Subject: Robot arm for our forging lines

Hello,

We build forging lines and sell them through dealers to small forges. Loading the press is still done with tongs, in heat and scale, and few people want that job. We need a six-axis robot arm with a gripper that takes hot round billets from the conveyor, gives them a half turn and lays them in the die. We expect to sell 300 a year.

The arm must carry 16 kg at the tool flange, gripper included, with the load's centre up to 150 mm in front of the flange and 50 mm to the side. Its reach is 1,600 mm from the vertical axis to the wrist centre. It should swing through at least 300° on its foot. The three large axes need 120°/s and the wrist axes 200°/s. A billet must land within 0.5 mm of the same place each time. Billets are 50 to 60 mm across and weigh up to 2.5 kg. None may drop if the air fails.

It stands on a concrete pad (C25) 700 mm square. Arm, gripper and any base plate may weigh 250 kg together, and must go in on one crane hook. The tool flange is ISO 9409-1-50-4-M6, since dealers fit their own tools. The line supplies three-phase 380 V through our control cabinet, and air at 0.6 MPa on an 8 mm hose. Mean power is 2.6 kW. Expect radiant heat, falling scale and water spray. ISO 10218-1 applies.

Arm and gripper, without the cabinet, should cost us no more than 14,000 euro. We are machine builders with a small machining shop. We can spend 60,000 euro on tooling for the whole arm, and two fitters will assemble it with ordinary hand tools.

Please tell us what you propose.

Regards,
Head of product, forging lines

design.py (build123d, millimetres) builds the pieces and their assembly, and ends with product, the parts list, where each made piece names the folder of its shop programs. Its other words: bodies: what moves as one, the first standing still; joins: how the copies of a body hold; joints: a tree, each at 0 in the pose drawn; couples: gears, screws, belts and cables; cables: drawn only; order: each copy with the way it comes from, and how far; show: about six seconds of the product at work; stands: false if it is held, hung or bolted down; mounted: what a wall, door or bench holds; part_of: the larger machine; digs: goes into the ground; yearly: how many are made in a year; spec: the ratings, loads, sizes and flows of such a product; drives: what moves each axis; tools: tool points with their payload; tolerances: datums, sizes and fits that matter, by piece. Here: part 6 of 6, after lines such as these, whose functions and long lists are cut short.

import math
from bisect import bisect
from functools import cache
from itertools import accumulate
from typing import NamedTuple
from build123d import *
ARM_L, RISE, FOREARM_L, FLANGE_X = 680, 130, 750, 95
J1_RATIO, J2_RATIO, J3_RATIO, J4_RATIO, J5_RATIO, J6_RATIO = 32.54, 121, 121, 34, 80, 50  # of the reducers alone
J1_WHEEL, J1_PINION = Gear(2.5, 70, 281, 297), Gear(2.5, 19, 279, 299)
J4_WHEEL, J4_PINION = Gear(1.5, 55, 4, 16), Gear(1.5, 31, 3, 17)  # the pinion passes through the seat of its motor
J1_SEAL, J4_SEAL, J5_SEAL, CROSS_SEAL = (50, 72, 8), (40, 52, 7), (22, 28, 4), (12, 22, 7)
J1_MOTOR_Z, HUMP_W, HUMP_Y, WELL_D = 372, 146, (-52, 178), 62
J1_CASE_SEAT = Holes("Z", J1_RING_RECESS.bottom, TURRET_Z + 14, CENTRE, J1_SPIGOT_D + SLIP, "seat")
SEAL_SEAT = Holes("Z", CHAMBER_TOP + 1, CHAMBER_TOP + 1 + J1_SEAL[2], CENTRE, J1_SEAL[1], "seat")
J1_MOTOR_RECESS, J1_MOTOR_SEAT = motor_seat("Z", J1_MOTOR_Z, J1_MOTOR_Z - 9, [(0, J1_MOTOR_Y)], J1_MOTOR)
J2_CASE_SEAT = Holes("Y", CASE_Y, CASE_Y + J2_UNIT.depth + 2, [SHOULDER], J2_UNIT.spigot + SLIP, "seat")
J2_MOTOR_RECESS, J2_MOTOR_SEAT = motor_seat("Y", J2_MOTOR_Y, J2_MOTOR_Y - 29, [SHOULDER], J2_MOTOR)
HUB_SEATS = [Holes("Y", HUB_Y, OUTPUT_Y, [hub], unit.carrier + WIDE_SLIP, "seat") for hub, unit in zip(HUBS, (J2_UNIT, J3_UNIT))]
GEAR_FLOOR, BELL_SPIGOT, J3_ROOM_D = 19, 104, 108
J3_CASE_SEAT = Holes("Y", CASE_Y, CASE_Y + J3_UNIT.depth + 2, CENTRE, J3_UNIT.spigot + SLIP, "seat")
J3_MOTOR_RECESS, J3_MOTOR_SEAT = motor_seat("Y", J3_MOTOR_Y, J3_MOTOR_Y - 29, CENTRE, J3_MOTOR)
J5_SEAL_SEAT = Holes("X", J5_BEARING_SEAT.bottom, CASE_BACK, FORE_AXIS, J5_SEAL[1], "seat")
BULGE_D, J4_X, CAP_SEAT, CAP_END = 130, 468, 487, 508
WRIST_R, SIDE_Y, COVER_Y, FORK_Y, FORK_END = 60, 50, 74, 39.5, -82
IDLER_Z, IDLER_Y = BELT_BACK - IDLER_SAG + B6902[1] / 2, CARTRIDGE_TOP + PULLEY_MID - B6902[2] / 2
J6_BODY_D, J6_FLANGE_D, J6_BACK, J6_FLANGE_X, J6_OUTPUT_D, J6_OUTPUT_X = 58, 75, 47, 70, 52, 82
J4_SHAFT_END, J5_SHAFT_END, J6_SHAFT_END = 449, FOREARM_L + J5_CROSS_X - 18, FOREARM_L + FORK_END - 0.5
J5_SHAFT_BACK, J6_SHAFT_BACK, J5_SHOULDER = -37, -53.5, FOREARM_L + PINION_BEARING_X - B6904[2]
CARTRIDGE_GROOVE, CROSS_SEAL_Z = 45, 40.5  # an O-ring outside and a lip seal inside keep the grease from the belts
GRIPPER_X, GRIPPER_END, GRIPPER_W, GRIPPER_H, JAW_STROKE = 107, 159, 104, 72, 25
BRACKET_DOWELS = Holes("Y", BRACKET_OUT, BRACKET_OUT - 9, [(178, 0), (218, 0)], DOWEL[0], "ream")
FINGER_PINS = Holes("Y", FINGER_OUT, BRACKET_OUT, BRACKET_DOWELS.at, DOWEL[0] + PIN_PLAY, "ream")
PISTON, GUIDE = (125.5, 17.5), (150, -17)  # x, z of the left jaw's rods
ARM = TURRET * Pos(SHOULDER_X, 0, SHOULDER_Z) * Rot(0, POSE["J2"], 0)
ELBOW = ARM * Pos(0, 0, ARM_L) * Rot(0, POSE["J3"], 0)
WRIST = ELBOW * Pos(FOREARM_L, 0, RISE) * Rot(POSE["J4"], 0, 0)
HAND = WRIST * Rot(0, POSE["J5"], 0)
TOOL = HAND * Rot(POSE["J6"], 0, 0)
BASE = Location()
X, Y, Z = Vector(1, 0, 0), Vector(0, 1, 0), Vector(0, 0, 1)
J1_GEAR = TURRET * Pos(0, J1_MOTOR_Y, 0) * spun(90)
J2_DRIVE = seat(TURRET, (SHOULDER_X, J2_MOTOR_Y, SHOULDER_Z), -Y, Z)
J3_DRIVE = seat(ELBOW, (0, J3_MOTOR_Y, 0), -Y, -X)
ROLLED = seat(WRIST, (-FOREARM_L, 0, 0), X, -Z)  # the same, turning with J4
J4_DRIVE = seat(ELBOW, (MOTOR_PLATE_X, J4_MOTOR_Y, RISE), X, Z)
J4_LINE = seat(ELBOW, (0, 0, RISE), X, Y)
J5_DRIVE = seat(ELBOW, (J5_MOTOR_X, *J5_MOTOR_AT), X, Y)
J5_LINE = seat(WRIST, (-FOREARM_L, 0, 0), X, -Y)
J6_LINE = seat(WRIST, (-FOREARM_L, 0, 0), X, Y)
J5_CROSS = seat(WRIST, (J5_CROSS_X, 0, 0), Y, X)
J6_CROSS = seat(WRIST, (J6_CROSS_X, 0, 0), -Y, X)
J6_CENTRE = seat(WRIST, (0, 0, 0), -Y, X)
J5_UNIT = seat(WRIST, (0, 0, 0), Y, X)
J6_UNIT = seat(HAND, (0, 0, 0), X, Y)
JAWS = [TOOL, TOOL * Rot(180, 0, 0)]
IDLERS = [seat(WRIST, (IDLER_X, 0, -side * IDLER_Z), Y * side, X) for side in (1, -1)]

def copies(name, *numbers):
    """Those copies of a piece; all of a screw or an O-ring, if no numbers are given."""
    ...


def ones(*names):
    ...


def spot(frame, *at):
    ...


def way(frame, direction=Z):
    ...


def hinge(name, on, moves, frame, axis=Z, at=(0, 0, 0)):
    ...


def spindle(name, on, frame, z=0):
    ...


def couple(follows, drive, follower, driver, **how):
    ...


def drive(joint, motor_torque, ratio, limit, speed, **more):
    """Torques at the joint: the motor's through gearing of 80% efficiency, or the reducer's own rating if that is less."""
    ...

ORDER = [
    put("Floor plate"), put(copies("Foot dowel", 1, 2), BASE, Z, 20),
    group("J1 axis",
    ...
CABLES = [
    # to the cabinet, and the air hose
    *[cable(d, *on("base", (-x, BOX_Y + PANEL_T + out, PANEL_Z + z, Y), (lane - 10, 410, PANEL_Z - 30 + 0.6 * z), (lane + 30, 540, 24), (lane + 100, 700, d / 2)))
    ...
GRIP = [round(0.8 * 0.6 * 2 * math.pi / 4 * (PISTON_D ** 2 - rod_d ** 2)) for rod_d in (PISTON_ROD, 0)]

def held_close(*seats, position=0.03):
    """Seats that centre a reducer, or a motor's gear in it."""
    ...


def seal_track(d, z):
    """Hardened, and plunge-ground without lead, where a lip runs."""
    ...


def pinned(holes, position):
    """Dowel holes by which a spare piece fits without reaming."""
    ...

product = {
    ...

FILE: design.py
    "joints": [
        hinge("J1", "base", "turret", BASE, Z, (0, 0, 248)), hinge("J2", "turret", "lower arm", ARM, Y, (0, -62, 0)), hinge("J3", "lower arm", "elbow", ELBOW, Y, (0, -62, 0)),
        hinge("J4", "elbow", "wrist", ROLLED, Z, (0, 0, J4_X)), hinge("J5", "wrist", "hand", WRIST, Y), hinge("J6", "hand", "flange", HAND, X, (J6_FLANGE_X, 0, 0)),
        *[{"name": name, "type": "slide", "on": "flange", "moves": name, "at": spot(jaw, PISTON[0], 0, PISTON[1]), "axis": way(jaw, -Y), "range": [0, JAW_STROKE]}
          for name, jaw in zip(("left jaw", "right jaw"), JAWS)],
        hinge("gripper pinion", "flange", "gripper pinion", TOOL, X, (GUIDE[0], 0, 0)),
        spindle("J1 centre", "turret", BASE, 248), spindle("J1 rotor", "turret", J1_GEAR, J1_MOTOR_Z),
        spindle("J2 rotor", "turret", J2_DRIVE), spindle("J3 rotor", "elbow", J3_DRIVE),
        spindle("J4 shaft", "elbow", J4_LINE, GEAR_FLOOR), spindle("J4 rotor", "elbow", J4_DRIVE),
        spindle("J5 input", "wrist", J5_UNIT, SIDE_Y), spindle("J5 cross", "wrist", J5_CROSS, 40), spindle("J5 shaft", "wrist", J5_LINE, J5_SHOULDER), spindle("J5 rotor", "elbow", J5_DRIVE),
        spindle("J6 input", "hand", J6_UNIT, J6_BACK), spindle("J6 centre", "hand", J6_CENTRE, 40), spindle("J6 cross", "wrist", J6_CROSS, 40), spindle("J6 shaft", "wrist", J6_LINE, J5_SHAFT_END),
        spindle("J5 idler", "wrist", IDLERS[0], IDLER_Y), spindle("J6 idler", "wrist", IDLERS[1], IDLER_Y),
    ],
    "couples": [
        couple("J1 centre", "J1", "J1 reducer centre shaft-1", "J1 reducer carrier-1", ratio=-J1_RATIO, unit=True),
        couple("J1 rotor", "J1 centre", "J1 pinion-1", "J1 wheel-1", ratio=-J1_WHEEL.teeth / J1_PINION.teeth),
        couple("J2 rotor", "J2", "J2 reducer input gear-1", "J2 reducer carrier-1", ratio=-J2_RATIO, unit=True),
        couple("J3 rotor", "J3", "J3 reducer input gear-1", "J3 reducer carrier-1", ratio=J3_RATIO, unit=True),
        couple("J4 shaft", "J4", "J4 reducer input shaft-1", "J4 reducer carrier-1", ratio=-J4_RATIO, unit=True),
        couple("J4 rotor", "J4 shaft", "J4 pinion-1", "J4 wheel-1", ratio=-J4_WHEEL.teeth / J4_PINION.teeth),
        couple("J5 input", "J5", "J5 reducer wave generator-1", "J5 reducer output-1", ratio=-J5_RATIO, unit=True),
        couple("J5 cross", "J5 input", "Flanged pulley-1", "Plain pulley-2", belt="J5 wrist belt-1"),
        couple("J5 idler", "J5 cross", "Idler outer ring-1", "Flanged pulley-1", belt="J5 wrist belt-1", crossed=True),
        couple("J5 shaft", "J5 cross", "Tube mitre gear-1", "Mitre gear-1", ratio=1),
        couple("J5 rotor", "J5 shaft", "Motor pulley-1", "Tube pulley-1", belt="J5 motor belt-1"),
        couple("J6 input", "J6", "J6 reducer wave generator-1", "J6 reducer output-1", ratio=-J6_RATIO, unit=True),
        couple("J6 centre", "J6 input", "Mitre gear-3", "Mitre gear-4", ratio=-1),
        couple("J6 cross", "J6 centre", "Flanged pulley-2", "Plain pulley-1", belt="J6 wrist belt-1"),
        couple("J6 idler", "J6 cross", "Idler outer ring-2", "Flanged pulley-2", belt="J6 wrist belt-1", crossed=True),
        couple("J6 shaft", "J6 cross", "J6 mitre pinion-1", "Mitre gear-2", ratio=1),
        couple("gripper pinion", "left jaw", "Gripper pinion-1", "Gripper jaw-1", ratio=-math.degrees(1 / 10), unit=True),
        couple("right jaw", "gripper pinion", "Gripper jaw-2", "Gripper pinion-1", ratio=-math.radians(10), unit=True),
    ],
    # The controller shapes its ramps to the load: stretched out with 16 kg, J2 takes 0.4 s to full speed, which keeps the J1 bearing under its 1764 N m.
    "drives": [
        drive("J1", 7.16, J1_RATIO * J1_WHEEL.teeth / J1_PINION.teeth, 490, 150), drive("J2", 9.55, J2_RATIO, 784, 145), drive("J3", 3.18, J3_RATIO, 412, 145),
        drive("J4", 1.27, J4_RATIO * J4_WHEEL.teeth / J4_PINION.teeth, 110, 300), drive("J5", 1.27, J5_RATIO, 63, 225, **{"with": "J4"}),
        drive("J6", 0.64, J6_RATIO, 16, 360, **{"with": "J4"}),
        {"joint": "left jaw", "by": ["Gripper body-1", "Gripper jaw-1"], "rated": GRIP[0], "peak": GRIP[1], "speed": 100},
    ],
    "tools": [{"on": "Tool flange-1", "at": spot(TOOL, FLANGE_X, 0, 0), "payload_kg": 16}],
    "cables": CABLES,
    "order": ORDER,
    "show": [
        {"move": {"J1": -45, "J2": 25, "J3": -5, "J5": 70}, "seconds": 1.3}, {"move": {"left jaw": JAW_STROKE}, "seconds": 0.4},
        {"move": {"J2": -10, "J3": -15, "J5": 25}, "seconds": 0.9}, {"move": {"J1": 60, "J4": 90, "J6": 90}, "seconds": 1.4},
        {"move": {"J2": 30, "J3": -30, "J4": 0, "J5": 0, "J6": 180}, "seconds": 1.1}, {"move": {"left jaw": 0}, "seconds": 0.4},
        {"move": {"J1": 0, "J2": 0, "J3": 0, "J6": 0}, "seconds": 1.3}],
    "stands": False,
    "mounted": ones("Floor plate", "Anchor stud"),
    "digs": ones("Anchor stud") + copies("Anchor screw", 1, 2, 3),
    "part_of": "forging line",
    "tolerances": {"Turret": held_close(J1_CASE_SEAT, J1_MOTOR_SEAT, J2_CASE_SEAT, J2_MOTOR_SEAT, position=0.05),  # the J1 gears keep 0.13 to 0.35 of backlash; the J2 seats are bored in one set-up
                   "Elbow housing": held_close(J3_CASE_SEAT, J3_MOTOR_SEAT),
                   "Cable sleeve": seal_track(J1_SEAL[0], SEAL_SEAT.bottom - 1), "J5 shaft": seal_track(J5_SEAL[0], J5_SEAL_SEAT.top + 1),
                   "Cross shaft": seal_track(CROSS_SEAL[0], CROSS_SEAL_Z + CROSS_SEAL[2] - 1),
                   "Lower arm": held_close(*HUB_SEATS, position=0.1),  # its length is measured, and entered in the controller
                   "Finger": pinned(FINGER_PINS, 0.05), "Finger bracket": pinned(BRACKET_DOWELS, 0.03)},
    "spec": {"grams": 170000 + 47000 + 4000, "watts": 2600, "volts": 380},
}
